University laboratories need a small four-wheeled research rover for indoor mapping and navigation work. It carries an open laptop, which runs the mapping, and a laser scanner. A supplier of research equipment sells it ready to run. Students program it, drive it among furniture and repair it, so its drives and boards must be within reach of hand tools.

It runs in dry rooms on carpet and sealed concrete, where rubber grips with a friction of up to 0.8. It crosses door sills with all four wheels on the floor, and the laptop must be cushioned from them. A stop button takes power from every wheel, and releasing it must not restart them.

The laptop is 357 mm wide, 238 mm deep and 1.85 kg, and its lid opens to 135°. The scanner is 76 mm across, 41 mm high and 0.19 kg. It takes four M3 screws from below on a 40 mm square, and scans 27 mm above its base.

A small sheet-metal and machining shop makes the rover. It will buy no moulds for this volume, and its tumbler takes only small, stiff parts.

| Target | Value |
|---|---|
| Yearly volume | 100 |
| Size over everything, lid open | at most 600 wide, 650 long, 550 mm high |
| Mass with laptop and scanner | at most 14 kg |
| Further instruments on the deck | 3 kg |
| Speed | at least 0.7 m/s |
| Turning | on the spot, inside an 850 mm circle |
| Door sill | 15 mm |
| Ground clearance, loaded | at least 60 mm |
| Scanner's free view, lid open | at least 180° |
| Battery | 22.2 V; 2.5 h at 40 W average |

## Design

## What a spin and a sill ask of each wheel

At the limits the rover weighs 14 + 3 = 17 kg, so a wheel carries 17 × 9.81 / 4 = 41.7 N and can be pushed sideways with 0.8 × 41.7 = 33.4 N.

- **Sill.** A 185 mm tyre meets a 15 mm edge at 33°. Climbing without a push from the other wheels takes 41.7 × 0.0925 × sin 33° = 2.1 N·m and a friction of tan 33° = 0.65. A 120 mm tyre would need 0.88, and so a push from the others.
- **Spin.** With a 372 mm wheelbase and a 400 mm track, 0.68 of the friction acts fore and aft: 33.4 × 0.68 × 0.0925 = 2.1 N·m.

## Turning, springing and driving

| Choice | Option | At the brief's limits |
|---|---|---|
| Turning | Front wheels steered 35° | Radius 372 / tan 35° = 531 mm at the rear axle; misses the 850 mm circle |
| | All wheels steered | A turning tyre sweeps 97 mm about its middle; clearing the body makes the rover 547 mm wide, with four more drives |
| | **Sides at different speeds** | Spins on the spot; costs torque and tyre wear |
| Springing | Rigid frame | A sill under one wheel lifts another |
| | Linked rockers | Wheels stay down, but nothing cushions the laptop |
| | **A sprung arm per wheel** | Does both |
| Drive | Motor in the body, belt along the arm | Lighter wheels, but a pulley must share each pivot's axis |
| | **Motor in line with the wheel** | No belt; more unsprung mass |

## An arm that stays clear of the laptop

Each arm is 158 mm long from pivot to axle and dips 9° at rest. It droops 9° (24 mm at the wheel) and rises 15° (41 mm). The laptop overhangs the rear tyres with its underside at 240 mm. A tyre's top reaches 185 + 41 = 226 mm when the bumper touches, which leaves 14 mm, and about 5 mm with the bumper half squeezed.

The strut acts 54 mm from the pivot against the wheel's 156 mm, a ratio of 2.9. The rear springs give 5.0 N/mm × 11.7 mm = 59 N, or 20 N at the wheel. The front ones give 4.1 N/mm. Both use 2.5 mm wire, with 7 and 8.5 active coils. The battery lies forward to offset the laptop, and a threaded collar trims the height.

At full bump a rear spring gives 5.0 × 26.5 = 132 N, or 49 N at the wheel. With about 13 N for wheel, arm and motor, the ground then pushes up with 62 N and sideways with up to 50 N. The wheel stands 84 mm outside the fork's middle, so the pivot pin is held at both ends. Its seats, 29 mm apart between their middles, take (62 × 84 + 50 × 76) / 29 = 311 N each up or down. Lengthwise they take 50 × 157 / 29 = 271 N from the side push and 66 N from the strut, so √(311² + 337²) = 459 N in all.

## A wheel bearing inside the wheel

The bought gearmotor gives 14.1 mN·m/A × 89 × 0.72 = 0.90 N·m/A: 2.7 N·m at its rated 3 A and 4.5 at 5 A. On the level a tyre slips at 33.4 × 0.0925 = 3.1 N·m, before the motor reaches its limit. At 86 rpm the rover does 0.83 m/s.

Two 15 × 24 × 5 bearings carry the hub, with their middles 13 mm apart. The wheel's middle lies only 2.5 mm from the inner one, so side load governs: 50 × 92.5 / 13 = 356 N at full bump. The gearhead's hexagon shaft floats in the hub and passes torque only.

## A body that is narrow at the motors

The encoders reach in to 89 mm from the centreline. The body is therefore a tunnel 152 mm wide at the motors, with 13 mm to spare beside each encoder. Between the wheels, side pods widen it to 196 mm. They hold the motor drivers and back the suspension brackets, whose screws run into solid posts between floor and ledge.

The scanner stands at the deck's front edge, ahead of the laptop. At its 135° stop the lid is 65 mm behind the scanner's axis and hides about 140°.

On its feet alone the laptop could slide or jump off at a door sill. A nylon strap, 15 mm wide, therefore runs over it between hinge and keys and is screwed to the body's sill on each side. There it stays over 70 mm from the tyres.

## Pieces for a hundred sets

| Pieces | Material | Process and what it asks |
|---|---|---|
| Floor, deck, hood | 5052-H32, 2.5, 2 and 1.5 mm | Laser, edges broken on a router, powder coat; kept flat |
| Uprights, pods, sills, rear panel | 5052-H32, 1.5 mm | Laser, edges broken on a router, folded at 2 mm radius, powder coat |
| Floor rails | 6063-T6 tube, 20 × 20 × 1.5 | Sawn, drilled in a jig |
| Brackets, arms, motor plates | 6061-T6 | Laser blank, arms and motor plates then milled; fitted holes in one set-up; anodised |
| Posts, bracket spacers, beams | 6061-T6 flat bar | Sawn, ends faced; bar width kept |
| Pivot pins, strut posts, sleeves | Stainless 303 | Turned |
| Eye bushes | Acetal | Turned |
| Bearing housings, spacers, collars | 6061-T6 | Turned |
| Hubs | 11SMnPb30 hexagon bar | Turned, broached, zinc plated, journal ground |
| Springs | Spring steel | Coiled with closed ends |
| Guard sheet | PP, 0.5 mm | Laser, bent hot |
| Laptop strap | Nylon tape, 15 × 0.4 mm | Cut hot; second hole melted with the strap drawn taut |
| Circuit boards | FR4 | Etched, reflowed |

Brushed by hand, the edges of the folded sheets would depend on the operator. Their blanks therefore go on the router too, like the floor's, which costs machine time.

Rim, tyre and foam come as one bought wheel, which avoids a mould. Dampers, gearmotors, bearings and flanged bushes are also bought.

## Power, braking and the stop

The run needs 40 × 2.5 = 100 Wh; a 22.2 V, 5 Ah pack holds 111 Wh. A 12 V, 20 A converter covers four motors at 5 A. It cannot take energy back, so a chopper sends braking energy into a 1 ohm resistor.

The stop button drops a relay ahead of the converter. A second relay holds the circuit in, so the drives return only after the main switch is turned off and on.

## Leads across a moving pivot

Motor and encoder leads are tied to each arm, loop near its pivot and enter the floor through split grommets. The 16 mm holes pass the plugs. The loops hang to 82 mm above the ground.

The laptop's lead to the controller leaves an angled plug and runs forward along the laptop's side. Plug and lead stay 50 mm inside the tyres' outer faces. From a straight plug the lead would loop about 45 mm outside them and catch on furniture. The scanner's lead has no plug at the laptop in the model yet, and needs an angled one too.

## Building and opening it

Nuts are pressed into the sheets first. Drivers go into the pods, pods onto the uprights, and these onto the floor with rails and posts. Floor-mounted electrics follow, then each side's suspension as one unit held by four screws. Sills, controller, rear panel, hood and deck close the body. Battery, wheels, laptop and its strap come last.

A wheel comes off with one nut, and the motor with its plate after two more screws, once its leads are unplugged and untied. The laptop comes off once its leads are unplugged and one strap screw is out. With the laptop off, the deck lifts after eight screws and the hood after six. That opens the way to the boards; for the front drivers the controller's bridge and the guard sheet come off too, with four screws. The drivers' own screws face into the tunnel and take an angled key. The battery slides out at the front once its plug is parted, its front strap is unscrewed from below and the controller's red lead is held aside.

## Check against the brief

| Target | Verdict |
|---|---|
| Size | Met: 485 mm over the tyres, with the leads inside that width once the scanner's has its angled plug; 561 long with arms level; 482 high with the lid upright |
| Mass | 11 kg by a first estimate, about 12 by adding up the pieces, so within the 14 allowed; to be weighed |
| 3 kg of instruments | Met with the load at the deck's middle, where it uses 11 to 14 mm of the 41 mm bump travel; at a deck corner the nearest wheel takes 1 + 131 / 200 + 160 / 186 = 2.5 times as much, about 28 to 35 mm, which leaves less than a 15 mm sill. The collar there must be screwed down first; a load near a corner is to be tested |
| Speed | Met: 0.83 m/s |
| Turning circle | Met: about 730 mm |
| Sill | Met on torque, 2.1 of the rated 2.7 N·m, and on friction: below 0.65 the other pair of wheels must push, and tan (33° / 2) = 0.30 is then enough. The arms' 24 mm droop keeps all wheels down; ride to be tested |
| Clearance | Met: 76 mm under the motors, about 69 under the loaded rover's lead loops |
| View | Met: about 220° with the lid at its stop |
| Battery | Met when new: 111 / 40 = 2.8 h. Missed once a tenth of the capacity is gone: a larger pack, or an age for replacing it, is to be agreed with the buyer |
| Stop | Power off and no restart: met. Stopping: missed, as there is no brake and the rover may roll on. A relay at each motor driver must drop out with the stop circuit, part the motor from the driver and short its windings; braking current and stopping distance are to be worked out and tested |
| Volume of 100 | Met without moulds; not costed |

Weak spots, both still open:

- Large instruments must go under the laptop, which raises it and asks for a longer strap. The height limit leaves 550 − 482 = 68 mm for them; the buyer has yet to say whether that is enough.
- Only bearing shields, which the order must still name, and the encoder caps keep dust out. A cover for the open front or a coating for the boards must be settled before release.

The model that follows doesn't yet have the motor relays. They guard people against injury, so no rover should be delivered until they are in and tested.

design.py (build123d, millimetres) builds the pieces and their assembly, and ends with product, the parts list, where each made piece names the folder of its shop programs. Its other words: bodies: what moves as one, the first standing still; joins: how the copies of a body hold; joints: a tree, each at 0 in the pose drawn; stops: copies that meet at the end of a range; loops: pins that close a linkage; couples: gears, screws, belts and cables; rolls: how it runs on the floor; springs: their two ends; cables: drawn only; order: each copy with the way it comes from, and how far; show: about six seconds of the product at work; along: threaded on before the wire is fixed; carries: the load of its use; yearly: how many are made in a year; spec: the ratings, loads, sizes and flows of such a product; drives: what moves each axis; tools: tool points with their payload. Part 1 of 3:

FILE: design.py
"""Four-wheel skid-steer mapping rover. The open front is toward -y; the rover's left is +x."""

from math import atan2, copysign, cos, degrees, hypot, pi, radians, sin, tan

from build123d import *


# ---------------------------------------------------------------- wheels and axes
TYRE_D, TYRE_W, TRACK = 185, 85, 400
ARM_L, ARM_DIP = 158, 9  # pivot to axle, and its angle below level under load
DROOP, BUMP = 9, 15  # swing of an arm from there; with the bumper half squeezed a rear tyre still clears the laptop by 5
EYE = 30  # the X bracket's eyes lie this far from its middle, both ways
PIVOT_Z = TYRE_D / 2 + ARM_L * sin(radians(ARM_DIP))
X_Z = PIVOT_Z + EYE
SIDES = (1, -1)
CORNERS = [(1, -1), (1, 1), (-1, -1), (-1, 1)]  # side, end
CORNER_NAMES = ["front left", "rear left", "front right", "rear right"]

# ---------------------------------------------------------------- holes
CLEAR = {3: 3.4, 4: 4.5, 5: 5.5, 8: 8.4}
SUNK_D = 6.72  # head of an ISO 10642 M3
PITCH = {3: 0.5, 4: 0.7, 5: 0.8, 6: 1, 8: 1.25}
CLINCH_HOLE = {3: 4.2, 4: 5.4}  # self-clinching nuts and standoffs
DRILL_POINT = 118

# ---------------------------------------------------------------- body
SHEET, DECK_T, BEND_R = 1.5, 2, 2  # gauges
BEND = SHEET + BEND_R
BODY_X, BODY_Y = 134, 238  # half width, half length
FLOOR_Z, FLOOR_T = 112.5, 2.5
FLOOR_TOP = FLOOR_Z + FLOOR_T
LEDGE_Z, DECK_Z = 208, 236  # undersides
LEDGE_TOP, DECK_TOP = LEDGE_Z + SHEET, DECK_Z + DECK_T
WALL_H, SILL_H = LEDGE_Z - FLOOR_TOP, DECK_Z - LEDGE_Z
TUNNEL_X, TUNNEL_Y = 76, 222  # outer face and end of an upright
UPRIGHT_FOOT, UPRIGHT_END_H = 26, 76
TAB_Y, TAB_W = (128, 186), 20  # tabs under the ledge
WINDOW_Y, WINDOW_Z = (20, 98), (15, 86)  # way from the tunnel into a pod
POD_X, POD_Y, POD_FLANGE = 98, 104, 20
POD_HOLES = [(end * 116, z) for end in (-1, 1) for z in (20, 75)]
RAIL, RAIL_WALL, RAIL_X, RAIL_Y = 20, 1.5, 59, (-226, 220)
RAIL_HOLES, RAIL_ACCESS = (-204, -130, -45, 45, 130, 204), 9
INSERT_HEAD, INSERT_L, INSERT_RIBS, INSERT_GRIP = 2, 11, (3, 6, 9), 0.2
LEDGE_X, LEDGE_Y, LIP_L, LIP_ANGLE = 69, 188, 15, 30
SILL_FLANGE, SLOPE, SLOPE_L = 16, 17, 39
FOLD_Y = 156  # the ledge's fold stops here, so that the punch clears the sloped flanges
LEDGE_SCREW_X, LEDGE_HOLES = 87, (-176, -148, 148, 176)
DECK_X, DECK_Y = 131, 160
DECK_SCREW_X, DECK_HOLES = 123.5, (-147, -49, 49, 147)
PORT_D, PORT_Y, MOUNT_SQUARE = 30, 50, 60  # cable port and four spare mounting holes, under the laptop
HOOD_L = 80  # rear hood
HOOD_SILL_S, HOOD_PANEL_S = (12, 31), 68  # its screws, down the slope
PANEL_FOOT, PANEL_SCREW_X, PANEL_SCREW_Y, PANEL_FLANGE = 15.5, 100, 227.5, 20  # rear panel
METER, METER_Z = (56, 31), 184
BUTTON_D, BUTTON_X, BUTTON_Z = 19, 21, 154
JACK_D, JACK_X = 8, -56  # charge socket in the rear panel
GROMMET_HOLE, FLOOR_GRIP, LEDGE_GRIP = 16, 6.4, 4  # the holes pass the plugs, the split grommets grip the leads
FLOOR_GROMMET, LEDGE_GROMMET = (86, 59), (114, -60)
POST_W, POST_L, POST_HOLES, POST_THREAD = 15, 20, (-5, 5), 12  # backing post
POST_X = POD_X - SHEET - POST_W / 2

# ---------------------------------------------------------------- suspension
X_T, X_TIP_R, X_ROOT_W, X_FILLET, X_CHAMFER = 6, 8.5, 19, 8, 0.5
X_EYE_D, X_BOLTS = 8, 12
X_IN = BODY_X - X_T
FORK_X = POD_X + X_T  # arms and struts hang between the X bracket and an inner one, which lies against the pod
SPACER, SPACER_L = (20, 30), X_IN - FORK_X
X_DOWEL_D, X_DOWEL_L, X_DOWEL_AT = 4, 20, 11  # two dowels clock spacer and inner bracket on the post
ARM_T, ARM_W, ARM_TAIL, ARM_CORNER, ARM_END = 8, 20, 13, 5, 137
BOSS_L, BOSS_END, BOSS_FILLET = 19.3, 11, 3  # the arm's pivot boss fills the fork, with 0.3 of end float
LUG, LUG_R, LUG_FOOT = (119, 20), 7.5, 110  # the strut's lower eye
TIE_U, TIE_V, TIE_D = 28, 5.5, 4.2  # cable tie holes
BUSH_BORE, BUSH_D, BUSH_L, BUSH_FLANGE_D, BUSH_FLANGE, BUSH_LEAD_IN = 12, 14, 6, 20, 1, 1  # ISO 3547 flanged bush
THRUST_D, THRUST_T = 18, 1.2  # DIN 988 support washer
BUSH_PRESS, DOWEL_PRESS, RUN_PLAY, SEAT_PLAY, END_FLOAT = 0.04, 0.02, 0.06, 0.03, 0.4
ARM_OUT = X_IN - THRUST_T - BUSH_FLANGE
ARM_X, ARM_IN, BOSS_IN = ARM_OUT - ARM_T / 2, ARM_OUT - ARM_T, ARM_OUT - BOSS_L
JOURNAL_D, JOURNAL_L = BUSH_BORE - BUSH_PRESS, SPACER_L - 0.2
SEAT_L, PIN_BORE, PIN_THREAD, LEAD_IN = X_T - 0.6, 6.2, 16, 0.3  # the pin's thread begins in its journal
STRUT_POST_L, STRUT_POST_BORE = SPACER_L + X_T + 0.5, 5.3  # the upper eye's hollow pin: its screw bears on its end, and it draws out through the X bracket
STRUT_EYE_WALL, STRUT_EYE_W, TOP_BORE, STRUT_BORE = 2.5, 6, 10, 8
SLEEVE_D, SLEEVE_FLANGE, SLEEVE_BORE = 11, 1, 5.1
SLEEVE_L = SLEEVE_FLANGE + STRUT_EYE_W + END_FLOAT
STRUT_X = ARM_IN - SLEEVE_FLANGE - STRUT_EYE_W / 2
EYE_BUSH_D, EYE_BUSH_BORE, EYE_BUSH_PRESS = 13, 8.1, 0.08
SPRING_D, SPRING_WIRE, SPRING_FREE, FRONT_COILS, REAR_COILS = 25, 2.5, 120, 8.5, 7
SPRING_END, COLLAR_L, COLLAR_SPIGOT = 13, 4, 2  # eye to spring seat at both ends; the collar trims it for a payload
DAMPER_D, DAMPER_PITCH, DAMPER_BORE, ROD_D, BUMPER_L, GLAND_L = 18, 1, 15, 4, 6, 8


def strut_line(swing):
    """Length and angle below level of a strut, with its arm swung up by that many degrees."""
    dip = radians(ARM_DIP - swing)
    along, down = LUG[0] * cos(dip) + LUG[1] * sin(dip), 2 * EYE + LUG[0] * sin(dip) - LUG[1] * cos(dip)
    return hypot(along, down), degrees(atan2(down, along))


(STRUT_LONG, STRUT_STEEP), (STRUT_L, STRUT_DIP), (STRUT_SHORT, STRUT_FLAT) = (strut_line(s) for s in (-DROOP, 0, BUMP))
SPRING_FITTED = STRUT_L - 2 * SPRING_END
DAMPER_L = STRUT_SHORT - SPRING_END - BUMPER_L
PISTON_AT = STRUT_LONG - DAMPER_L + GLAND_L

# ---------------------------------------------------------------- wheel drive
RATIO, WHEEL_RPM, RATED_NM, PEAK_NM = 89, 86, 2.7, 4.5  # 14.1 mN m/A x 89 x 0.72, at 3 A and 5 A
FACE_X = 191  # the gearhead's face
MOTOR_D, GEARHEAD_L, MOTOR_L, END_CAP_L = 32, 38, 42, 4
ENCODER_W, ENCODER_REACH, ENCODER_L, ENCODER_SOCKET = 30, 26, 18, (3, 13, 8)
PILOT_D, PILOT_L, FACE_PCD = 16, 2.5, 26  # face of a 32 mm planetary gearhead
SHAFT_D, SHAFT_L, SHAFT_HEX, ROTOR_SHAFT = 8, 16.5, 7, 4
BEAM_W, BEAM_H, BEAM_L, BEAM_OFFSET = 25, 20, FACE_X - ARM_OUT, 34
BEAM_BOLT, BEAM_DOWEL, BEAM_THREAD, DOWEL_D, DOWEL_L, DOWEL_DEEP = 7, 6, 14, 3, 12, 7
PLATE_T, PLATE_WEB, PLATE_R, PLATE_TAIL, PLATE_TAIL_W = 8, 6, 25, 48, 22
BEARING_BORE, BEARING_D, BEARING_W, BEARING_GAP = 15, 24, 5, 8  # each wheel runs in two 6802
BEARING_SEAT, BEARING_JOURNAL = BEARING_D + 0.01, BEARING_BORE + 0.005  # H7 and k5: only the turning rings are tight
HOUSING_D, HOUSING_L, HOUSING_BORE, HOUSING_FLANGE_D, HOUSING_FLANGE, HOUSING_PCD = 30, 21, 22, 44, 5, 37
HOUSING_X = FACE_X + PLATE_WEB
HUB_X, BEARINGS_L = HOUSING_X + HOUSING_L, 2 * BEARING_W + BEARING_GAP
RACE_D, CLIP_GROOVE_D, CLIP_T = 17.6, 14.3, 1  # spacer and snap ring bear on the inner rings only
HUB_HEX, HUB_COLLAR, HUB_JOURNAL_L, HUB_L, HUB_STUD, HUB_PLAIN = 17, 1, 20.5, 8, 17, 4  # 17 mm wheel hexagon
SOCKET_HEX, SOCKET_L, SOCKET_PILOT, SOCKET_MOUTH = SHAFT_HEX + 0.1, 10.5, 7.2, 8.6  # the gearhead's shaft floats in the hub and passes torque only
BEAD_D, BEAD_Z, FLANGE_D, RIM_WALL, RIM_WEB, RING_T, RING_PILOT = 114, 34, 128, 2.4, 3, 9.5, 2
BEAD_T, BEAD_SQUEEZE, BEAD_SEAT_D = 6, 1, 122  # each bead is pinched against a seat on the barrel
DRAFT, RIB_DRAFT, RIB, HEX_DEEP, SCREW_PAD = 1, 0.6, 1.6, 7, 3.6
RING_Z = BEAD_Z - BEAD_SQUEEZE
RIM_FACE = RING_Z + RING_PILOT
RIM_SEAT = HUB_X + HUB_L - TRACK / 2
SPOKES, LOBE_R, LOBE_W, TOOTH_R, VENT_R, VENT_W, RECESS_D = 10, 52, 16, 42, (26, 41), 17, 44
RING_SCREWS, RING_SCREW_D, RING_SCREW_L, RING_SCREW_PITCH, RING_SCREW_R, RING_WALL, MOULD_PLAY = 5, 2.9, 9.5, 1.1, 49, 2.2, 0.3
WHEEL_WASHER_D, WHEEL_WASHER_T, WASHER_HOLE_R = 34, 2, 12.5
TREADS, TREAD_DEPTH, TYRE_WALL = 10, 3.5, 3

# ---------------------------------------------------------------- electrics
PCB, PCB_HOLE, PCB_CORNER = 1.6, 3.2, 2
PEAK_A, XT60_PITCH, XT30_PITCH, VH_PITCH, XH_PITCH, TERMINAL_PITCH = 5, 7.2, 5, 3.96, 2.5, 5.08
DRIVER, DRIVER_Y, DRIVER_Z, DRIVER_POSTS = (72, 56), 59, 172, 8
DRIVER_HOLES = [(x * 32, y * 24) for x in (-1, 1) for y in (-1, 1)]
DRIVER_PLUGS = {"motor": (10, -21), "encoder": (-12, -21), "supply": (20, 20), "can in": (-19, 22), "can out": (-6, 22)}
CONTROLLER, CONTROLLER_AT, CONTROLLER_POSTS = (80, 80), (28, -112), 6
CONTROLLER_HOLES = [(x * 35, y) for x in (-1, 1) for y in (-10, 35)]
CONTROLLER_PLUGS = {"supply": (22, -40), "usb": (40, 12), "can": (-8, 40), "state": (-22, 40)}
BUS, BUS_AT, BUS_POSTS = (84, 60), (0, 51), 10
BUS_HOLES = [(x * 38, y * 26) for x in (-1, 1) for y in (-1, 1)]
BUS_INLET, BUS_BRAKE, BUS_OUTLETS = (0, 23), (0, 11), [(side * 30, 8 + end * 6) for side, end in CORNERS]
POWER, POWER_AT = (84, 50), (0, 193)
POWER_HOLES = [(x * 38, y * 21) for x in (-1, 1) for y in (-1, 1)]
POWER_PLUGS = {"battery": (26, -19), "switch": (26, -8), "converter": (-13, -19), "panel": (-6, 19), "controller": (-35, 2), "state": (-34, -10)}
GUARD_T, GUARD_X, GUARD_Y, GUARD_NOSE = 0.5, (-116, 98), (-140, -30), -168
GUARD_EDGE, GUARD_ANGLE, GUARD_RADII = 66, 44, (6, 50, 6)
BRIDGE_X, BRIDGE_Y, BRIDGE_Z = 98, (-130, -66), LEDGE_TOP + GUARD_T
BRIDGE_HOLES = [(x * 88, y) for x in SIDES for y in (-118, -78)]
BATTERY, BATTERY_Y = (52, 150, 44), -85
STRAP_W, STRAP_X, STRAP_SCREW_X, STRAP_TAB, PAD_T, PAD_SQUEEZE = 24, 46, 38.5, (18, 16), 3, 1
STRAP_Y = [BATTERY_Y + end * (BATTERY[1] / 2 + 0.3 - BEND_R - STRAP_W / 2) for end in (-1, 1)]
STRAP_H = BATTERY[2] + PAD_T - PAD_SQUEEZE
PLUG, PLUG_AT = (18, 16, 8), (0, -174)  # each half of the battery's XT60
FUSE_AT, FUSE_SCREW_X, FUSE, FUSE_GRIP = (0, 10), 23, (19, 5, 13), 0.04
CONVERTER, CONVERTER_AT, CONVERTER_EAR, CONVERTER_BLOCK = (56, 62, 32), (-17, 124), (21, 36.5), 18
BRAKE_OHMS = 1
RESISTOR, RESISTOR_AT, RESISTOR_EAR, RESISTOR_TIP, RESISTOR_FOOT = (14.2, 49, 15), (30, 124), (10.7, 19.85), 35, 2  # 50 W aluminium housing
LIDAR_D, LIDAR_H, LIDAR_SEAM, LIDAR_AT, LIDAR_BOLTS = 76, 41, 17, (-10, -114), 40  # RPLIDAR A2
ADAPTER, ADAPTER_AT, ADAPTER_PORT = (42, 20, 9), (-15, -50), 4
USB_GRIP, USB_SHELL, USB_PRESS = (18, 10, 6.5), (6, 6.9, 1.8), 0.04  # micro USB
LAPTOP_W, LAPTOP_D, LAPTOP_H, LID_T, LID_OPEN, LID_MOST = 357, 230, 16, 6, 101, 135
LAPTOP_FOOT, HINGE_Y, HINGE_H, HINGE_R, HINGE_X = 2, -21, 14, 4.2, 130
LAPTOP_PORT, LAPTOP_PLUG, LAPTOP_SHELL = (93, -3), (14, 16, 8), (12, 12, 4.5)  # port as seen from the hinge; angled USB plug
HOLD_W, HOLD_T, HOLD_Y, HOLD_Z = 15, 0.4, HINGE_Y + 15, 220  # laptop strap, thinner than the gap under the closed lid, and its screws

UP, DOWN = (0, 0, 1), (0, 0, -1)
ON = (Align.CENTER, Align.CENTER, Align.MIN)
UNDER = (Align.CENTER, Align.CENTER, Align.MAX)
SLOPE_WAY, SLOPE_UP = Vector(0, cos(radians(SLOPE)), -sin(radians(SLOPE))), Vector(0, sin(radians(SLOPE)), cos(radians(SLOPE)))


def grid(x, y, middle=(0, 0)):
    return [(middle[0] + i * x, middle[1] + j * y) for i in (-1, 1) for j in (-1, 1)]


def moved(points, by):
    return [(x + by[0], y + by[1]) for x, y in points]


RAIL_SCREWS = [(side * RAIL_X, y) for side in SIDES for y in RAIL_HOLES]
POST_SCREWS = [(side * POST_X, y) for side in SIDES for y in POST_HOLES]
STRAP_SCREWS = [(side * STRAP_SCREW_X, y) for y in STRAP_Y for side in SIDES]
CONVERTER_EARS, RESISTOR_EARS = ([(way * x, way * y) for way in SIDES] for x, y in (CONVERTER_EAR, RESISTOR_EAR))
UNIT_SCREWS = [*moved([(s * FUSE_SCREW_X, 0) for s in SIDES], FUSE_AT), *moved(CONVERTER_EARS, CONVERTER_AT)]
RESISTOR_SCREWS = moved(RESISTOR_EARS, RESISTOR_AT)
FLOOR_POSTS = moved(BUS_HOLES, BUS_AT) + moved(POWER_HOLES, POWER_AT)
FLOOR_NUTS = RAIL_SCREWS + UNIT_SCREWS
FLOOR_GROMMETS = [(side * FLOOR_GROMMET[0], end * FLOOR_GROMMET[1]) for side, end in CORNERS]
X_HOLES, X_DOWELS = grid(X_BOLTS / 2, X_BOLTS / 2), [(0, way * X_DOWEL_AT) for way in SIDES]
LOW_EYES, TOP_EYES = ([(end * EYE, z) for end in SIDES] for z in (-EYE, EYE))
FACE_HOLES, HOUSING_HOLES = ([(d / 2 * cos(radians(a)), d / 2 * sin(radians(a))) for a in range(first, 360, 90)] for d, first in ((FACE_PCD, 45), (HOUSING_PCD, 0)))
BEAM_BOLTS, BEAM_DOWELS = [(-BEAM_BOLT, 0), (BEAM_BOLT, 0)], [(0, -BEAM_DOWEL), (0, BEAM_DOWEL)]
RING_HOLES = [(RING_SCREW_R * cos(a), RING_SCREW_R * sin(a)) for a in (pi / SPOKES + 2 * pi * k / RING_SCREWS for k in range(RING_SCREWS))]
LIDAR_HOLES = grid(LIDAR_BOLTS / 2, LIDAR_BOLTS / 2)
HOOD_HOLES = [(side * DECK_SCREW_X, s) for s in (*HOOD_SILL_S, HOOD_PANEL_S) for side in SIDES]


# ================================================================ features
def at(point, z_dir=UP, x_dir=None):
    return Location(Plane(origin=point, z_dir=z_dir, x_dir=x_dir))


def bent(plane, corners, width, t=SHEET, radii=None):
    """Folded sheet: its middle line runs through the corners in the plane, and it is width wide about that plane."""
    points = [Vector(*c) for c in corners]
    ways = [(b - a).normalized() for a, b in zip(points, points[1:])]
    beside = lambda p, way, side: p + Vector(-way.Y, way.X) * side
    with BuildPart() as sheet:
        with BuildSketch(plane):
            with BuildLine():
                for side in (t / 2, -t / 2):
                    here = beside(points[0], ways[0], side)
                    for p, a, b, r in zip(points[1:], ways, ways[1:], radii or [BEND_R] * len(points)):
                        back = (r + t / 2) * tan(radians(a.get_angle(b)) / 2)
                        start, end = beside(p - a * back, a, side), beside(p + b * back, b, side)
                        Line(here, start)
                        TangentArc(start, end, tangent=a)
                        here = end
                    Line(here, beside(points[-1], ways[-1], side))
                for p, way in ((points[0], ways[0]), (points[-1], ways[-1])):
                    Line(beside(p, way, t / 2), beside(p, way, -t / 2))
            make_face()
        extrude(amount=width / 2, both=True)
    return sheet.part


def turned(profile, rounded=(), radius=1):
    """A solid of revolution about z through (radius, z) corners, of which some may be rounded."""
    with BuildPart() as solid:
        with BuildSketch(Plane.XZ) as outline:
            Polygon(*profile, align=None)
            if rounded:
                fillet([outline.vertices().sort_by_distance((*corner, 0))[0] for corner in rounded], radius)
        revolve(axis=Axis.Z)
    return solid.part


def blind(d, depth, drill, drilled):
    """The room of a tapped or reamed blind hole, down from z = 0, with the drill's point."""
    point = drill / 2 / tan(radians(DRILL_POINT / 2))
    return turned([(0, 0), (d / 2, 0), (d / 2, -depth), (drill / 2, -depth), (drill / 2, -drilled), (0, -drilled - point)])


def tapped(d, depth):
    return blind(d, depth, d - PITCH[d], depth + 3 * PITCH[d])


def section(y):
    """The plane across the rover at y, with x and z as its axes."""
    return Plane.XZ.offset(-y)


# ================================================================ body
def make_floor():
    quarter = [(POD_X, POD_Y), (TUNNEL_X, POD_Y), (TUNNEL_X, TUNNEL_Y), (BODY_X, TUNNEL_Y), (BODY_X, BODY_Y)]
    half = quarter + [(-x, y) for x, y in reversed(quarter)]
    with BuildPart() as floor:
        with BuildSketch() as plan:
            Polygon(*half, *[(-x, -y) for x, y in half], align=None)
            fillet(plan.vertices(), BEND_R)
        extrude(amount=FLOOR_T)
        for d, places in (
            (CLINCH_HOLE[4], FLOOR_NUTS),
            (CLINCH_HOLE[3], FLOOR_POSTS + RESISTOR_SCREWS),
            (CLEAR[4], POST_SCREWS + STRAP_SCREWS),
            (CLEAR[3], grid(PANEL_SCREW_X, PANEL_SCREW_Y)),
            (GROMMET_HOLE, FLOOR_GROMMETS),
        ):
            with Locations(*places):
                Hole(d / 2)
    return floor.part


def make_rail():
    with BuildPart() as rail:
        with BuildSketch(section(RAIL_Y[1])):
            Rectangle(RAIL, RAIL)
            Rectangle(RAIL - 2 * RAIL_WALL, RAIL - 2 * RAIL_WALL, mode=Mode.SUBTRACT)
        extrude(amount=RAIL_Y[1] - RAIL_Y[0])
        with Locations(*[(0, y, 0) for y in RAIL_HOLES]):
            Hole(CLEAR[4] / 2)
            Cylinder(RAIL_ACCESS / 2, RAIL, align=ON, mode=Mode.SUBTRACT)
    return rail.part


def make_upright():
    """The tunnel's wall: outer face at x = 0, standing on z = 0."""
    mid, shoulder = SHEET / 2, WALL_H - BEND
    half = [(TUNNEL_Y, BEND), (TUNNEL_Y, UPRIGHT_END_H), (TAB_Y[1] + SHEET, shoulder), (TAB_Y[0], shoulder), (TAB_Y[0], shoulder - 1),
            (TAB_Y[0] - SHEET, shoulder - 1), (TAB_Y[0] - SHEET, WALL_H)]
    with BuildPart() as upright:
        with BuildSketch(Plane.YZ):
            Polygon(*half, *[(-y, z) for y, z in reversed(half)], align=None)
            with Locations(*[(end * sum(WINDOW_Y) / 2, sum(WINDOW_Z) / 2) for end in (-1, 1)]):
                RectangleRounded(WINDOW_Y[1] - WINDOW_Y[0], WINDOW_Z[1] - WINDOW_Z[0], 4, mode=Mode.SUBTRACT)
            with Locations(*POD_HOLES):
                Circle(CLINCH_HOLE[3] / 2, mode=Mode.SUBTRACT)
        extrude(amount=-SHEET)
        add(bent(section(0), [(-mid, 2 * BEND), (-mid, mid), (-UPRIGHT_FOOT, mid)], 2 * TUNNEL_Y))
        for end in (-1, 1):
            add(bent(section(end * sum(TAB_Y) / 2), [(-mid, shoulder - BEND), (-mid, WALL_H - mid), (TAB_W, WALL_H - mid)], TAB_Y[1] - TAB_Y[0]))
        with Locations(*[(RAIL_X - TUNNEL_X, y, 0) for y in RAIL_HOLES]):
            Hole(CLEAR[4] / 2)
        with Locations(*[(LEDGE_SCREW_X - TUNNEL_X, y, 0) for y in LEDGE_HOLES]):
            Hole(CLINCH_HOLE[3] / 2)
    return upright.part


def make_pod():
    """The hat section that widens the middle bay: flanges on x = 0, standing on z = 0."""
    mid, depth = SHEET / 2, POD_X - TUNNEL_X
    half = [(mid, POD_Y + POD_FLANGE), (mid, POD_Y - mid), (depth - mid, POD_Y - mid)]
    with BuildPart() as pod:
        add(bent(Plane.XY.offset(WALL_H / 2), half + [(x, -y) for x, y in reversed(half)], WALL_H))
        for d, places in (
            (CLEAR[3], POD_HOLES),
            (CLEAR[4], moved(X_HOLES + X_DOWELS, (0, X_Z - FLOOR_TOP))),
            (CLEAR[5], moved(TOP_EYES, (0, X_Z - FLOOR_TOP))),
            (CLINCH_HOLE[3], [p for end in (-1, 1) for p in moved(DRIVER_HOLES, (end * DRIVER_Y, DRIVER_Z - FLOOR_TOP))]),
        ):
            with Locations(Plane.YZ), Locations(*places):
                Hole(d / 2)
    return pod.part


def make_sill():
    """Ledge, skirt and deck flange in one: the skirt's outer face at x = 0, the ledge on z = 0."""
    mid, inner, lip = SHEET / 2, LEDGE_X - BODY_X, radians(LIP_ANGLE)
    knee = Vector(0, DECK_Y, SILL_H)
    shoulder_y = DECK_Y - BEND * tan(radians(SLOPE / 2))
    tip = knee + SLOPE_WAY * SLOPE_L - SLOPE_UP * BEND
    half = [(FOLD_Y, BEND), (FOLD_Y, BEND + 0.5), (FOLD_Y + SHEET, BEND + 0.5), (FOLD_Y + SHEET, 0), (tip.Y, 0), (tip.Y, tip.Z), (shoulder_y, SILL_H - BEND)]
    flange = [(-mid, -BEND - 1), (-mid, -mid), (-SILL_FLANGE, -mid)]
    lip_y = LEDGE_Y + (BEND_R + mid) * tan(lip / 2)
    with BuildPart() as sill:
        with BuildSketch(Plane.YZ):
            Polygon(*half, *[(-y, z) for y, z in reversed(half)], align=None)
        extrude(amount=-SHEET)
        add(bent(section(0), [(-mid, 2 * BEND), (-mid, mid), (inner, mid)], 2 * FOLD_Y))
        add(bent(section(0), moved(flange, (0, SILL_H)), 2 * (DECK_Y - 1)))
        for end in (-1, 1):
            turn = lambda v: Vector(v.X, end * v.Y, v.Z)
            slope = Plane(origin=turn(knee + SLOPE_WAY * (SLOPE_L + 1) / 2), x_dir=(1, 0, 0), z_dir=turn(SLOPE_WAY) * -end)
            add(bent(slope, flange, SLOPE_L - 1))
            lip_line = [(end * (FOLD_Y - 1), mid), (end * lip_y, mid), (end * (lip_y + LIP_L * cos(lip)), mid - LIP_L * sin(lip))]
            add(bent(Plane.YZ.offset((inner - BEND - 1) / 2), lip_line, -inner - BEND - 1))
            with Locations(*[at(turn(knee + SLOPE_WAY * s) + Vector(DECK_SCREW_X - BODY_X, 0, 0), turn(SLOPE_UP)) for s in HOOD_SILL_S]):
                Hole(CLINCH_HOLE[3] / 2, BEND)
        with Locations(Plane.YZ), Locations(*[(way * HOLD_Y, HOLD_Z - LEDGE_Z) for way in SIDES]):
            Hole(CLINCH_HOLE[3] / 2, BEND)
        with Locations(*[(DECK_SCREW_X - BODY_X, y, SILL_H) for y in DECK_HOLES]):
            Hole(CLINCH_HOLE[3] / 2, BEND)
        for d, places in (
            (CLEAR[3], [(LEDGE_SCREW_X, y) for y in LEDGE_HOLES]),
            (CLEAR[4], [(POST_X, y) for y in POST_HOLES]),
            (CLINCH_HOLE[3], [(abs(x), y if x > 0 else -y) for x, y in BRIDGE_HOLES]),
            (GROMMET_HOLE, [LEDGE_GROMMET]),
        ):
            with Locations(*moved(places, (-BODY_X, 0))):
                Hole(d / 2, BEND)
    return sill.part


def make_deck():
    with BuildPart() as deck:
        with BuildSketch():
            RectangleRounded(2 * DECK_X, 2 * DECK_Y, BEND_R)
        extrude(amount=DECK_T)
        with Locations(*[(side * DECK_SCREW_X, y) for side in SIDES for y in DECK_HOLES], *moved(LIDAR_HOLES, LIDAR_AT), *grid(MOUNT_SQUARE / 2, MOUNT_SQUARE / 2)):
            Hole(CLEAR[3] / 2)
        with Locations((0, PORT_Y)):
            Hole(PORT_D / 2)
    return deck.part


def make_hood():
    """y runs down the slope from the deck's edge."""
    with BuildPart() as hood:
        with BuildSketch(), Locations((0, (HOOD_L + 0.5) / 2)):
            RectangleRounded(2 * DECK_X, HOOD_L - 0.5, BEND_R)
        extrude(amount=SHEET)
        with Locations(*HOOD_HOLES):
            Hole(CLEAR[3] / 2)
    return hood.part


def make_panel():
    """The rear panel: outer face at y = 0, standing on z = 0."""
    mid = SHEET / 2
    knee = Vector(0, DECK_Y - BODY_Y, DECK_Z - FLOOR_TOP)
    top = knee.Z - (BODY_Y - mid - DECK_Y) * tan(radians(SLOPE)) - mid / cos(radians(SLOPE))
    line = [(-PANEL_FOOT, mid), (-mid, mid), (-mid, top), (-mid - PANEL_FLANGE * SLOPE_WAY.Y, top - PANEL_FLANGE * SLOPE_WAY.Z)]
    with BuildPart() as panel:
        add(bent(Plane.YZ, line, 2 * BODY_X))
        with BuildSketch(Plane.XZ):
            with Locations((0, METER_Z - FLOOR_TOP)):
                RectangleRounded(*METER, 1)
            with Locations(*[(side * BUTTON_X, BUTTON_Z - FLOOR_TOP) for side in SIDES]):
                Circle((BUTTON_D + 0.2) / 2)
            with Locations((JACK_X, BUTTON_Z - FLOOR_TOP)):
                Circle((JACK_D + 0.2) / 2)
        extrude(amount=SHEET, mode=Mode.SUBTRACT)
        for side in SIDES:
            with Locations((side * PANEL_SCREW_X, PANEL_SCREW_Y - BODY_Y, 0), at(knee + SLOPE_WAY * HOOD_PANEL_S + Vector(side * DECK_SCREW_X, 0, 0), SLOPE_UP)):
                Hole(CLINCH_HOLE[3] / 2, BEND)
    return panel.part


def make_bridge():
    with BuildPart() as bridge:
        with BuildSketch(), Locations((0, sum(BRIDGE_Y) / 2)):
            RectangleRounded(2 * BRIDGE_X, BRIDGE_Y[1] - BRIDGE_Y[0], 4)
        extrude(amount=SHEET)
        with Locations(*BRIDGE_HOLES):
            Hole(CLEAR[3] / 2)
        with Locations(*moved(CONTROLLER_HOLES, CONTROLLER_AT)):
            Hole(CLINCH_HOLE[3] / 2)
    return bridge.part


def make_guard():
    """The insulating sheet that sags from ledge to ledge under the controller."""
    mid, angle = GUARD_T / 2, radians(GUARD_ANGLE)
    line = [(GUARD_X[0], mid), (-GUARD_EDGE, mid), (0, mid - GUARD_EDGE * tan(angle)), (GUARD_EDGE, mid), (GUARD_X[1], mid)]
    trough = (GUARD_RADII[1] + GUARD_T) * sin(angle) + 1
    with BuildPart() as guard:
        add(bent(section((GUARD_NOSE + GUARD_Y[1]) / 2), line, GUARD_Y[1] - GUARD_NOSE, GUARD_T, GUARD_RADII))
        with BuildSketch():
            Polygon((trough, GUARD_NOSE), (BODY_X, GUARD_NOSE), (BODY_X, GUARD_Y[0]), (GUARD_EDGE - 3, GUARD_Y[0]), align=None)
            mirror(about=Plane.YZ)
        extrude(amount=WALL_H, both=True, mode=Mode.SUBTRACT)
        with Locations(*BRIDGE_HOLES):
            Hole(CLEAR[3] / 2)
    return guard.part


def make_strap():
    """A hat over one end of the battery, with a tab down its end face at +y. The pack slides freely under the rear one; the front one has the pad and clamps it."""
    mid = SHEET / 2
    leg = BATTERY[0] / 2 + 0.5 + mid
    half = [(STRAP_X, mid), (leg, mid), (leg, STRAP_H + mid)]
    with BuildPart() as strap:
        add(bent(section(0), half + [(-x, z) for x, z in reversed(half)], STRAP_W))
        knee = (STRAP_W / 2 + BEND_R + mid, STRAP_H + mid)
        add(bent(Plane.YZ, [(0, knee[1]), knee, (knee[0], knee[1] - STRAP_TAB[1])], STRAP_TAB[0]))
        with Locations(*[(side * STRAP_SCREW_X, 0) for side in SIDES]):
            Hole(CLINCH_HOLE[4] / 2)
    return strap.part


def make_pad():
    with BuildPart() as pad:
        with BuildSketch():
            RectangleRounded(BATTERY[0] - 2 * BEND, STRAP_W, BEND_R)
        extrude(amount=PAD_T)
    return pad.part


def make_laptop_strap():
    """Nylon tape over the laptop from sill to sill; its screws are at z = 0."""
    mid, under = HOLD_T / 2, DECK_TOP + LAPTOP_FOOT - HOLD_Z
    edge = LAPTOP_W / 2 + 0.3 + mid
    half = [(BODY_X + mid, -6), (BODY_X + mid, 7), (edge, under), (edge, under + LAPTOP_H + mid)]
    with BuildPart() as strap:
        add(bent(section(0), half + [(-x, z) for x, z in reversed(half)], HOLD_W, HOLD_T, (2, 2, 0.2, 0.2, 2, 2)))
        with Locations(at((0, 0, 0), (1, 0, 0))):
            Hole(CLEAR[3] / 2)
    return strap.part


def make_post():
    with BuildPart() as post:
        Box(POST_W, POST_L, WALL_H, align=ON)
        with Locations(*[at((0, y, z), way) for y in POST_HOLES for z, way in ((0, DOWN), (WALL_H, UP))]):
            add(tapped(4, POST_THREAD), mode=Mode.SUBTRACT)
        for d, places in ((4, X_HOLES), (X_DOWEL_D + SEAT_PLAY, X_DOWELS)):
            with Locations(Plane.YZ), Locations(*moved(places, (0, X_Z - FLOOR_TOP))):
                Hole(d / 2)
    return post.part


# ================================================================ suspension
def make_spacer():
    with BuildPart() as spacer:
        Box(*SPACER, SPACER_L, align=ON)
        with Locations(*X_HOLES):
            Hole(CLEAR[4] / 2)
        with Locations(*[at((x, y, 0), DOWN) for x, y in X_DOWELS]):
            add(blind(X_DOWEL_D - DOWEL_PRESS, DOWEL_DEEP, X_DOWEL_D - 0.1, DOWEL_DEEP + 1.5), mode=Mode.SUBTRACT)
    return spacer.part


def tangent(point, centre, radius, way):
    """Where a line from the point touches the circle; way is 1 or -1 for the one side or the other."""
    reach = Vector(*point) - Vector(*centre)
    turn = atan2(reach.Y, reach.X) + way * atan2((reach.length**2 - radius**2) ** 0.5, radius)
    return centre[0] + radius * cos(turn), centre[1] + radius * sin(turn)


def x_outline():
    crotch = X_ROOT_W / 2**0.5
    low, high = tangent((crotch, 0), (EYE, EYE), X_TIP_R, 1), tangent((0, crotch), (EYE, EYE), X_TIP_R, -1)
    with BuildSketch() as outline:
        with BuildSketch(mode=Mode.PRIVATE) as leg:
            with BuildLine():
                flank = Polyline(high, (0, crotch), (0, 0), (crotch, 0), low)
                TangentArc(low, high, tangent=flank % 1)
            make_face()
        with PolarLocations(0, 4):
            add(leg.sketch)
        fillet(outline.vertices().sort_by_distance((0, 0, 0))[:4], X_FILLET)
    return outline.sketch


def x_plate(*holes):
    with BuildPart() as bracket:
        extrude(x_outline(), X_T)
        chamfer(bracket.edges().filter_by(Plane.XY), X_CHAMFER)
        for d, places in ((CLEAR[4], X_HOLES), *holes):
            with Locations(*places):
                Hole(d / 2)
    return bracket.part


def make_x_bracket():
    return x_plate((X_EYE_D, LOW_EYES + TOP_EYES))


def make_inner_bracket():
    """Its upper eyes are tapped for the struts' screws."""
    return x_plate((X_EYE_D, LOW_EYES), (5, TOP_EYES), (X_DOWEL_D + SEAT_PLAY, X_DOWELS))


ARM_BOLTS, ARM_DOWELS = moved(BEAM_BOLTS, (ARM_L - BEAM_OFFSET, 0)), moved(BEAM_DOWELS, (ARM_L - BEAM_OFFSET, 0))
TIE_HOLES = [(TIE_U, -TIE_V), (TIE_U, TIE_V)]


def arm_outline():
    edge = ARM_W / 2
    near, far = tangent((LUG_FOOT, edge), LUG, LUG_R, -1), tangent((ARM_END, edge), LUG, LUG_R, 1)
    with BuildSketch() as outline:
        with BuildLine():
            flank = Polyline(near, (LUG_FOOT, edge), (-ARM_TAIL, edge), (-ARM_TAIL, -edge), (ARM_END, -edge), (ARM_END, edge), far)
            TangentArc(far, near, tangent=flank % 1)
        make_face()
        fillet(outline.vertices().filter_by(lambda v: v.X > 1 and v.Y < edge + 0.1), 3)
        fillet(outline.vertices().group_by(Axis.X)[0], ARM_CORNER)
    return outline.sketch


def make_arm():
    """The pivot at the origin, the middle plane at z = 0; the boss stands inboard, toward -z."""
    with BuildPart() as arm:
        extrude(arm_outline(), ARM_T / 2, both=True)
        extrude(arm_outline(), ARM_T / 2 - BOSS_L)
        with BuildSketch(Plane.XZ) as relief:
            with Locations((BOSS_END, -ARM_T / 2)):
                Rectangle(ARM_END, BOSS_L, align=(Align.MIN, Align.MAX))
            fillet(relief.vertices().sort_by_distance((0, 0, 0))[0], BOSS_FILLET)
        extrude(amount=2 * ARM_W, both=True, mode=Mode.SUBTRACT)
        for d, places in ((BUSH_D, [(0, 0)]), (5, [LUG]), (CLEAR[5], ARM_BOLTS), (DOWEL_D + SEAT_PLAY, ARM_DOWELS), (TIE_D, TIE_HOLES)):
            with Locations(*places):
                Hole(d / 2)
        chamfer(arm.edges().filter_by(GeomType.CIRCLE).filter_by(lambda e: abs(e.radius - BUSH_D / 2) < 0.01), BUSH_LEAD_IN)
    return arm.part


def make_mirrored_arm():
    with BuildPart() as arm:
        add(make_arm())
        mirror(about=Plane.XY, mode=Mode.REPLACE)
    return arm.part


def led_in(d, start, end):
    """A diameter from start to end along z, with a lead-in at the start."""
    return [(d / 2 - LEAD_IN, start), (d / 2, start + copysign(LEAD_IN, end - start)), (d / 2, end)]


# Outside contours of the turned pieces as (radius, z), from the end that faces the tool.
PIN_PROFILE = led_in(X_EYE_D - SEAT_PLAY, SEAT_L, 0) + led_in(JOURNAL_D, 0, LEAD_IN - JOURNAL_L)
PIN_BACK_PROFILE = led_in(X_EYE_D - SEAT_PLAY, -JOURNAL_L - SEAT_L, -JOURNAL_L) + led_in(JOURNAL_D, -JOURNAL_L, LEAD_IN - JOURNAL_L)[:2]
STRUT_POST_PROFILE = led_in(X_EYE_D - RUN_PLAY, STRUT_POST_L, 0)
SLEEVE_PROFILE = led_in(STRUT_BORE - RUN_PLAY, SLEEVE_L, SLEEVE_FLANGE) + [(SLEEVE_D / 2, SLEEVE_FLANGE), (SLEEVE_D / 2, 0)]
EYE_BUSH_X = STRUT_X + STRUT_EYE_W / 2
EYE_BUSH_PROFILE = led_in(TOP_BORE + EYE_BUSH_PRESS, EYE_BUSH_X - FORK_X - END_FLOAT / 2, 0) + [(EYE_BUSH_D / 2, 0), (EYE_BUSH_D / 2, EYE_BUSH_X - X_IN + END_FLOAT / 2)]
SPIGOT_R = SPRING_D / 2 - SPRING_WIRE - 0.1
COLLAR_PROFILE = [(SPIGOT_R, COLLAR_SPIGOT), (SPIGOT_R, 0), (SPRING_D / 2, 0), (SPRING_D / 2, -COLLAR_L)]
HUB_PROFILE = [(8 / 2 - 0.8, HUB_L + HUB_STUD), (8 / 2, HUB_L + HUB_STUD - 0.8), (8 / 2, HUB_L), (HUB_HEX / 2, HUB_L), (HUB_HEX / 2 + 2, HUB_L - 2)]
HUB_JOURNAL_PROFILE = led_in(BEARING_JOURNAL, -HUB_JOURNAL_L, 0) + [(HUB_HEX / 2 - 0.1, 0), (HUB_HEX / 2 - 0.1, HUB_COLLAR), (HUB_HEX / 2 + 2, HUB_COLLAR)]
CLIP_GROOVE = (-BEARINGS_L - CLIP_T - 0.1, -BEARINGS_L)
HOUSING_PROFILE = led_in(HOUSING_D, HOUSING_L, HOUSING_FLANGE) + led_in(HOUSING_FLANGE_D - SEAT_PLAY, HOUSING_FLANGE, 0)
HOUSING_SHOULDERS = (HOUSING_L - BEARING_W - BEARING_GAP + 0.1, HOUSING_L - BEARING_W)  # 0.1 closer than the inner rings stand
BEARING_SPACER_PROFILE, BEARING_SPACER_BORE = led_in(RACE_D, BEARING_GAP, 0), BEARING_BORE + 0.2


def bored(profile, bore=0):
    return turned([(bore / 2, profile[0][1]), *profile, (bore / 2, profile[-1][1])])


def make_pivot_pin():
    """It is seated in both brackets, and screwed to the outer one."""
    with BuildPart() as pin:
        add(bored(PIN_PROFILE + PIN_BACK_PROFILE[-2::-1]))
        with Locations((0, 0, SEAT_L)):
            add(tapped(6, PIN_THREAD), mode=Mode.SUBTRACT)
            add(blind(PIN_BORE, SEAT_L, PIN_BORE, SEAT_L), mode=Mode.SUBTRACT)
    return pin.part


def make_bush():
    with BuildPart() as bush:
        add(bored(led_in(BUSH_D + BUSH_PRESS, BUSH_L, 0) + [(BUSH_FLANGE_D / 2, 0), (BUSH_FLANGE_D / 2, -BUSH_FLANGE)], BUSH_BORE))
    return bush.part


def make_thrust_washer():
    with BuildPart() as washer:
        Cylinder(THRUST_D / 2, THRUST_T, align=ON)
        Hole((BUSH_BORE + 0.1) / 2)
    return washer.part


def make_strut_post():
    with BuildPart() as post:
        add(bored(STRUT_POST_PROFILE, STRUT_POST_BORE))
    return post.part


def make_eye_bush():
    """Pressed into the damper's upper eye up to its shoulder at z = 0, it fills the fork and turns on the strut post."""
    with BuildPart() as bush:
        add(bored(EYE_BUSH_PROFILE, EYE_BUSH_BORE))
    return bush.part


def make_sleeve():
    with BuildPart() as sleeve:
        add(bored(SLEEVE_PROFILE, SLEEVE_BORE))
    return sleeve.part


def make_collar():
    """Its rim is knurled."""
    with BuildPart() as collar:
        add(bored(COLLAR_PROFILE, DAMPER_D))
    return collar.part


def make_spring():
    with BuildPart() as spring:
        Cylinder(SPRING_D / 2, SPRING_FITTED, align=ON)
        Hole(SPRING_D / 2 - SPRING_WIRE)
    return spring.part


def make_rear_spring():
    """The same room as the front spring, with fewer coils."""
    return make_spring()


def strut_eye(bore):
    with BuildPart() as eye:
        with BuildSketch(Plane.YZ):
            Circle(bore / 2 + STRUT_EYE_WALL)
            Rectangle(bore + 2, SPRING_END - 2, align=(Align.CENTER, Align.MIN))
            Circle(bore / 2, mode=Mode.SUBTRACT)
        extrude(amount=STRUT_EYE_W / 2, both=True)
    return eye.part


def make_damper_body():
    with BuildPart() as body:
        add(strut_eye(TOP_BORE))
        add(bored([(DAMPER_D / 2, SPRING_END - COLLAR_L - 1), (DAMPER_D / 2, DAMPER_L - 3), (DAMPER_D / 2 - 3, DAMPER_L)]))
        add(bored([(DAMPER_BORE / 2, SPRING_END), (DAMPER_BORE / 2, DAMPER_L - GLAND_L), (ROD_D / 2, DAMPER_L - GLAND_L), (ROD_D / 2, DAMPER_L)]), mode=Mode.SUBTRACT)
    return body.part


def make_damper_rod():
    """Lower eye, spring seat, rod and piston."""
    rod, piston = (ROD_D - RUN_PLAY) / 2, (DAMPER_BORE - RUN_PLAY) / 2
    with BuildPart() as plunger:
        add(strut_eye(STRUT_BORE))
        add(bored([(SPRING_D / 2 - 2, SPRING_END - 3), (SPRING_D / 2, SPRING_END - 2), (SPRING_D / 2, SPRING_END), (SPIGOT_R, SPRING_END),
                   (SPIGOT_R, SPRING_END + COLLAR_SPIGOT), (SPIGOT_R - 2, SPRING_END + COLLAR_SPIGOT), (SPIGOT_R - 2, SPRING_END), (rod, SPRING_END),
                   (rod, PISTON_AT), (piston, PISTON_AT), (piston, PISTON_AT + 4)]))
    return plunger.part


def make_bumper():
    with BuildPart() as bumper:
        add(bored([(6, 0), (6, BUMPER_L / 2), (5, BUMPER_L)], ROD_D - RUN_PLAY))
    return bumper.part


def make_cable_tie():
    """x runs across the arm, y from its middle plane toward the cables."""
    with BuildPart() as tie:
        with BuildSketch(), Locations((0, 2)):
            RectangleRounded(2 * TIE_V + 1, ARM_T + 6.4, 1.2)
            RectangleRounded(2 * TIE_V - 1, ARM_T + 4.4, 0.2, mode=Mode.SUBTRACT)
        extrude(amount=1.25, both=True)
    return tie.part


# ================================================================ wheel drive
def make_beam():
    with BuildPart() as beam:
        Box(BEAM_W, BEAM_H, BEAM_L, align=ON)
        for end in (at((0, 0, 0), DOWN, (1, 0, 0)), at((0, 0, BEAM_L), UP, (1, 0, 0))):
            with Locations(end):
                with Locations(*BEAM_BOLTS):
                    add(tapped(5, BEAM_THREAD), mode=Mode.SUBTRACT)
                with Locations(*BEAM_DOWELS):
                    add(blind(DOWEL_D - DOWEL_PRESS, DOWEL_DEEP, DOWEL_D - 0.1, DOWEL_DEEP + 1.5), mode=Mode.SUBTRACT)
    return beam.part


PLATE_BOLTS, PLATE_DOWELS = moved(BEAM_BOLTS, (-BEAM_OFFSET, 0)), moved(BEAM_DOWELS, (-BEAM_OFFSET, 0))


def plate_outline():
    corner = (-PLATE_TAIL, PLATE_TAIL_W / 2)
    x, y = tangent(corner, (0, 0), PLATE_R, -1)
    with BuildSketch() as outline:
        with BuildLine():
            Polyline((x, y), corner, (corner[0], -corner[1]), (x, -y))
            ThreePointArc((x, -y), (PLATE_R, 0), (x, y))
        make_face()
        fillet(outline.vertices().group_by(Axis.X)[0], 3)
    return outline.sketch

def make_motor_plate():
    """The motor's axis at the origin; the gearhead bears on z = 0, and the bearing housing sits in the recess."""
    with BuildPart() as plate:
        extrude(plate_outline(), PLATE_T)
        with Locations((0, 0, PLATE_T)):
            CounterBoreHole(PILOT_D / 2, HOUSING_FLANGE_D / 2, PLATE_T - PLATE_WEB)
        chamfer(plate.edges().filter_by(GeomType.CIRCLE).filter_by(lambda e: abs(e.radius - HOUSING_FLANGE_D / 2) < 0.01).sort_by(Axis.Z)[-1], LEAD_IN)
        with Locations(*[(x, y, PLATE_WEB) for x, y in FACE_HOLES]):
            CounterSinkHole(CLEAR[3] / 2, SUNK_D / 2, counter_sink_angle=90)
        for d, places in ((3, HOUSING_HOLES), (CLEAR[5], PLATE_BOLTS), (DOWEL_D + SEAT_PLAY, PLATE_DOWELS)):
            with Locations(*places):
                Hole(d / 2)
    return plate.part


def make_housing():
    """The flange lies on z = 0; a bearing goes in from each end, up to the rib between them."""
    seat, (low, high) = BEARING_SEAT / 2, HOUSING_SHOULDERS
    inside = [(seat + LEAD_IN, 0), (seat, LEAD_IN), (seat, low), (HOUSING_BORE / 2, low), (HOUSING_BORE / 2, high), (seat, high), (seat, HOUSING_L - LEAD_IN), (seat + LEAD_IN, HOUSING_L)]
    with BuildPart() as housing:
        add(turned(HOUSING_PROFILE + inside))
        with Locations(*HOUSING_HOLES):
            Hole(CLEAR[3] / 2)
    return housing.part


def make_bearing_spacer():
    with BuildPart() as spacer:
        add(bored(BEARING_SPACER_PROFILE, BEARING_SPACER_BORE))
    return spacer.part


def make_hub_clip():
    with BuildPart() as clip:
        Cylinder(RACE_D / 2, CLIP_T, align=ON)
        Hole(CLIP_GROOVE_D / 2)
        Box(RACE_D, 2.5, CLIP_T, align=(Align.MIN, Align.CENTER, Align.MIN), mode=Mode.SUBTRACT)
    return clip.part


# The gearmotor's parts share one origin, the middle of the gearhead's face. Its teeth and windings are left out
MOTOR_FRONT, MOTOR_BACK = -GEARHEAD_L, -GEARHEAD_L - MOTOR_L
ENCODER_FRONT = MOTOR_BACK - END_CAP_L
GEAR_ROOM, GEAR_ROOM_D, NOSE_BEARING, NOSE_BEARINGS = (-35, -12), 27, (14, 4), (-11, -2.5)


def make_gearhead_ring():
    with BuildPart() as ring:
        add(bored([(MOTOR_D / 2, MOTOR_FRONT), (MOTOR_D / 2, -0.5), (MOTOR_D / 2 - 0.5, 0), ((PILOT_D - SEAT_PLAY) / 2, 0), ((PILOT_D - SEAT_PLAY) / 2, PILOT_L)], SHAFT_D + 3))
        add(bored([(GEAR_ROOM_D / 2, z) for z in GEAR_ROOM]), mode=Mode.SUBTRACT)
        with Locations(*[(0, 0, z) for z in NOSE_BEARINGS]):
            Cylinder(NOSE_BEARING[0] / 2, NOSE_BEARING[1], align=ON, mode=Mode.SUBTRACT)
        with Locations(*FACE_HOLES):
            Cylinder(3 / 2, 8, align=UNDER, mode=Mode.SUBTRACT)
    return ring.part


def make_gearhead_bearing():
    with BuildPart() as bearing:
        Cylinder(NOSE_BEARING[0] / 2, NOSE_BEARING[1], align=ON)
        Hole((SHAFT_D + 0.02) / 2)
    return bearing.part


def make_gearhead_output():
    """The planet carriers and the output shaft with its hexagon."""
    shaft, carrier = (SHAFT_D - 0.02) / 2, GEAR_ROOM_D / 2 - 0.5
    with BuildPart() as output:
        add(bored([(carrier, GEAR_ROOM[0] + 10), (carrier, GEAR_ROOM[1] - 0.1), (shaft, GEAR_ROOM[1] - 0.1), (shaft, SHAFT_L - 0.8), (shaft - 0.8, SHAFT_L)]))
        with BuildSketch(Plane.XY.offset(2 * PILOT_L)):
            Circle(SHAFT_D)
            RegularPolygon(SHAFT_HEX / 2, 6, major_radius=False, mode=Mode.SUBTRACT)
        extrude(amount=SHAFT_L, mode=Mode.SUBTRACT)
    return output.part


def make_sun_pinion():
    with BuildPart() as sun:
        add(bored([(4.25, GEAR_ROOM[0] + 1), (4.25, GEAR_ROOM[0] + 9.5)], ROTOR_SHAFT - 0.04))
    return sun.part


def make_stator():
    with BuildPart() as stator:
        add(bored([(MOTOR_D / 2, MOTOR_BACK), (MOTOR_D / 2, MOTOR_FRONT)], ROTOR_SHAFT))
        add(bored([(MOTOR_D / 2 - 2.5, MOTOR_BACK), (MOTOR_D / 2 - 2.5, MOTOR_FRONT - 4)]), mode=Mode.SUBTRACT)
    return stator.part


def make_end_cap():
    with BuildPart() as cap:
        add(bored([(MOTOR_D / 2, ENCODER_FRONT), (MOTOR_D / 2, MOTOR_BACK)], ROTOR_SHAFT))
    return cap.part


def make_rotor():
    shaft, winding = (ROTOR_SHAFT - 0.04) / 2, MOTOR_D / 2 - 3
    with BuildPart() as rotor:
        add(bored([(shaft, ENCODER_FRONT - 12), (shaft, MOTOR_BACK + 0.1), (4, MOTOR_BACK + 0.1), (4, MOTOR_BACK + 6), (winding, MOTOR_BACK + 6),
                   (winding, MOTOR_FRONT - 6), (3, MOTOR_FRONT - 6), (3, MOTOR_FRONT - 4.1), (shaft, MOTOR_FRONT - 4.1), (shaft, GEAR_ROOM[0] + 9.5)]))
    return rotor.part


def make_encoder():
    with BuildPart() as encoder:
        with BuildSketch(Plane.XY.offset(ENCODER_FRONT)):
            Circle(ENCODER_W / 2)
            Rectangle(ENCODER_REACH, ENCODER_W, align=(Align.MIN, Align.CENTER))
        extrude(amount=-ENCODER_L)
        chamfer(encoder.edges().group_by(Axis.Z)[0], 1)
        with Locations((ENCODER_REACH, 0, ENCODER_FRONT - ENCODER_L / 2)):
            Box(*ENCODER_SOCKET, align=(Align.MAX, Align.CENTER, Align.CENTER), mode=Mode.SUBTRACT)
        add(bored([(13.5, ENCODER_FRONT - ENCODER_L + 2), (13.5, ENCODER_FRONT - 2), (4, ENCODER_FRONT - 2), (4, ENCODER_FRONT)]), mode=Mode.SUBTRACT)
    return encoder.part


def make_code_wheel():
    with BuildPart() as wheel:
        add(bored([(4, ENCODER_FRONT - 12), (4, ENCODER_FRONT - 7), (12.5, ENCODER_FRONT - 7), (12.5, ENCODER_FRONT - 6)], ROTOR_SHAFT - 0.04))
    return wheel.part


def make_hub():
    """The shoulder at the outer bearing is z = 0."""
    with BuildPart() as hub:
        with BuildSketch(Plane.XY.offset(-HUB_JOURNAL_L)):
            RegularPolygon(HUB_HEX / 2, 6, major_radius=False)
        extrude(amount=HUB_JOURNAL_L + HUB_L + HUB_STUD)
        add(bored(HUB_JOURNAL_PROFILE + HUB_PROFILE[::-1]), mode=Mode.INTERSECT)
        add(bored([(HUB_HEX / 2, z) for z in CLIP_GROOVE], CLIP_GROOVE_D), mode=Mode.SUBTRACT)
        with Locations((0, 0, -HUB_JOURNAL_L)):
            Cone(SOCKET_MOUTH / 2, 0, SOCKET_MOUTH / 2, align=ON, mode=Mode.SUBTRACT)
            add(blind(SOCKET_PILOT, SOCKET_L, SOCKET_PILOT, SOCKET_L + 3), rotation=(180, 0, 0), mode=Mode.SUBTRACT)
        with BuildSketch(Plane.XY.offset(-HUB_JOURNAL_L)):
            RegularPolygon(SOCKET_HEX / 2, 6, major_radius=False)
        extrude(amount=SOCKET_L, mode=Mode.SUBTRACT)
    return hub.part


# Rim, bead ring, screws, tyre and foam are one bought wheel.
def lean(height):
    return height * tan(radians(DRAFT))


def bead_seats():
    """The two collars on the barrel that the beads are pinched against."""
    with BuildPart() as seats:
        for face, way in ((BEAD_Z - BEAD_T, -1), (BEAD_T - BEAD_SQUEEZE - BEAD_Z, 1)):
            add(bored([(BEAD_SEAT_D / 2, face), (BEAD_SEAT_D / 2, face + way * RIB)], BEAD_D - 0.4))
    return seats.part


def make_rim():
    """The wheel's middle plane is z = 0, its outer face toward +z."""
    barrel, recess, boss, back = BEAD_D / 2, RECESS_D / 2, HUB_HEX / 2 + 3.5, -BEAD_Z - RIM_WALL
    outside = [(FLANGE_D / 2, back), (FLANGE_D / 2 - lean(RIM_WALL), -BEAD_Z), (barrel + lean(RIM_FACE + BEAD_Z), -BEAD_Z), (barrel, RIM_FACE),
               (recess + 1, RIM_FACE), (recess - 1, RIM_SEAT + RIM_WEB), (CLEAR[8] / 2, RIM_SEAT + RIM_WEB)]
    socket_end, under = RIM_SEAT - HEX_DEEP, RIM_FACE - RIM_WALL
    inside = [(boss + lean(HEX_DEEP), RIM_SEAT), (recess + 1.2, RIM_SEAT), (recess + 3, under), (barrel - RIM_WALL, under), (barrel - RIM_WALL + lean(under - back), back)]
    with BuildPart() as rim:
        with BuildSketch(Plane.XY.offset(under + 1)), PolarLocations(boss - 1, SPOKES):
            Rectangle(barrel - boss, RIB, align=(Align.MIN, Align.CENTER))
        extrude(amount=socket_end + 1 - under, taper=RIB_DRAFT)
        with Locations((0, 0, RIM_SEAT + 1)):
            Cone(recess, recess + 2, RIM_FACE - RIM_SEAT, align=ON, mode=Mode.SUBTRACT)
        add(turned([(CLEAR[8] / 2, socket_end), (boss, socket_end), *inside, *outside], [*inside[:-1], outside[2], *outside[4:6]]))
        add(bead_seats())
        with BuildSketch(mode=Mode.PRIVATE) as vent:
            Polygon((VENT_R[0], 0), (VENT_R[1], -VENT_W / 2), (VENT_R[1], VENT_W / 2), align=None)
            fillet(vent.vertices(), 2)
        with BuildSketch(Plane.XY.offset(RIM_FACE)), PolarLocations(0, SPOKES, 180 / SPOKES):
            add(vent.sketch)
        extrude(amount=-RIM_WALL, mode=Mode.SUBTRACT)
        with Locations((0, 0, RIM_FACE - SCREW_PAD)), PolarLocations(RING_SCREW_R, RING_SCREWS, 180 / SPOKES):
            Cone(3.2, 3.6, SCREW_PAD, align=ON)
            Hole(CLEAR[3] / 2)
        with BuildSketch(Plane.XY.offset(RIM_SEAT)):
            RegularPolygon((HUB_HEX + MOULD_PLAY) / 2, 6, major_radius=False, rotation=30)
        extrude(amount=-HEX_DEEP, taper=-RIB_DRAFT, mode=Mode.SUBTRACT)
    return rim.part


def ring_opening(grow, z):
    """The bead ring's toothed opening, grown all round at the height z and drafted upward."""
    with BuildPart() as opening:
        with BuildSketch(Plane.XY.offset(z)):
            Circle(TOOTH_R + grow)
            with PolarLocations(LOBE_R + grow, SPOKES):
                RectangleRounded(LOBE_W + 2 * grow, LOBE_W + 2 * grow, 2.5 + grow, align=(Align.MAX, Align.CENTER))
        extrude(amount=RING_T, taper=-DRAFT)
    return opening.part
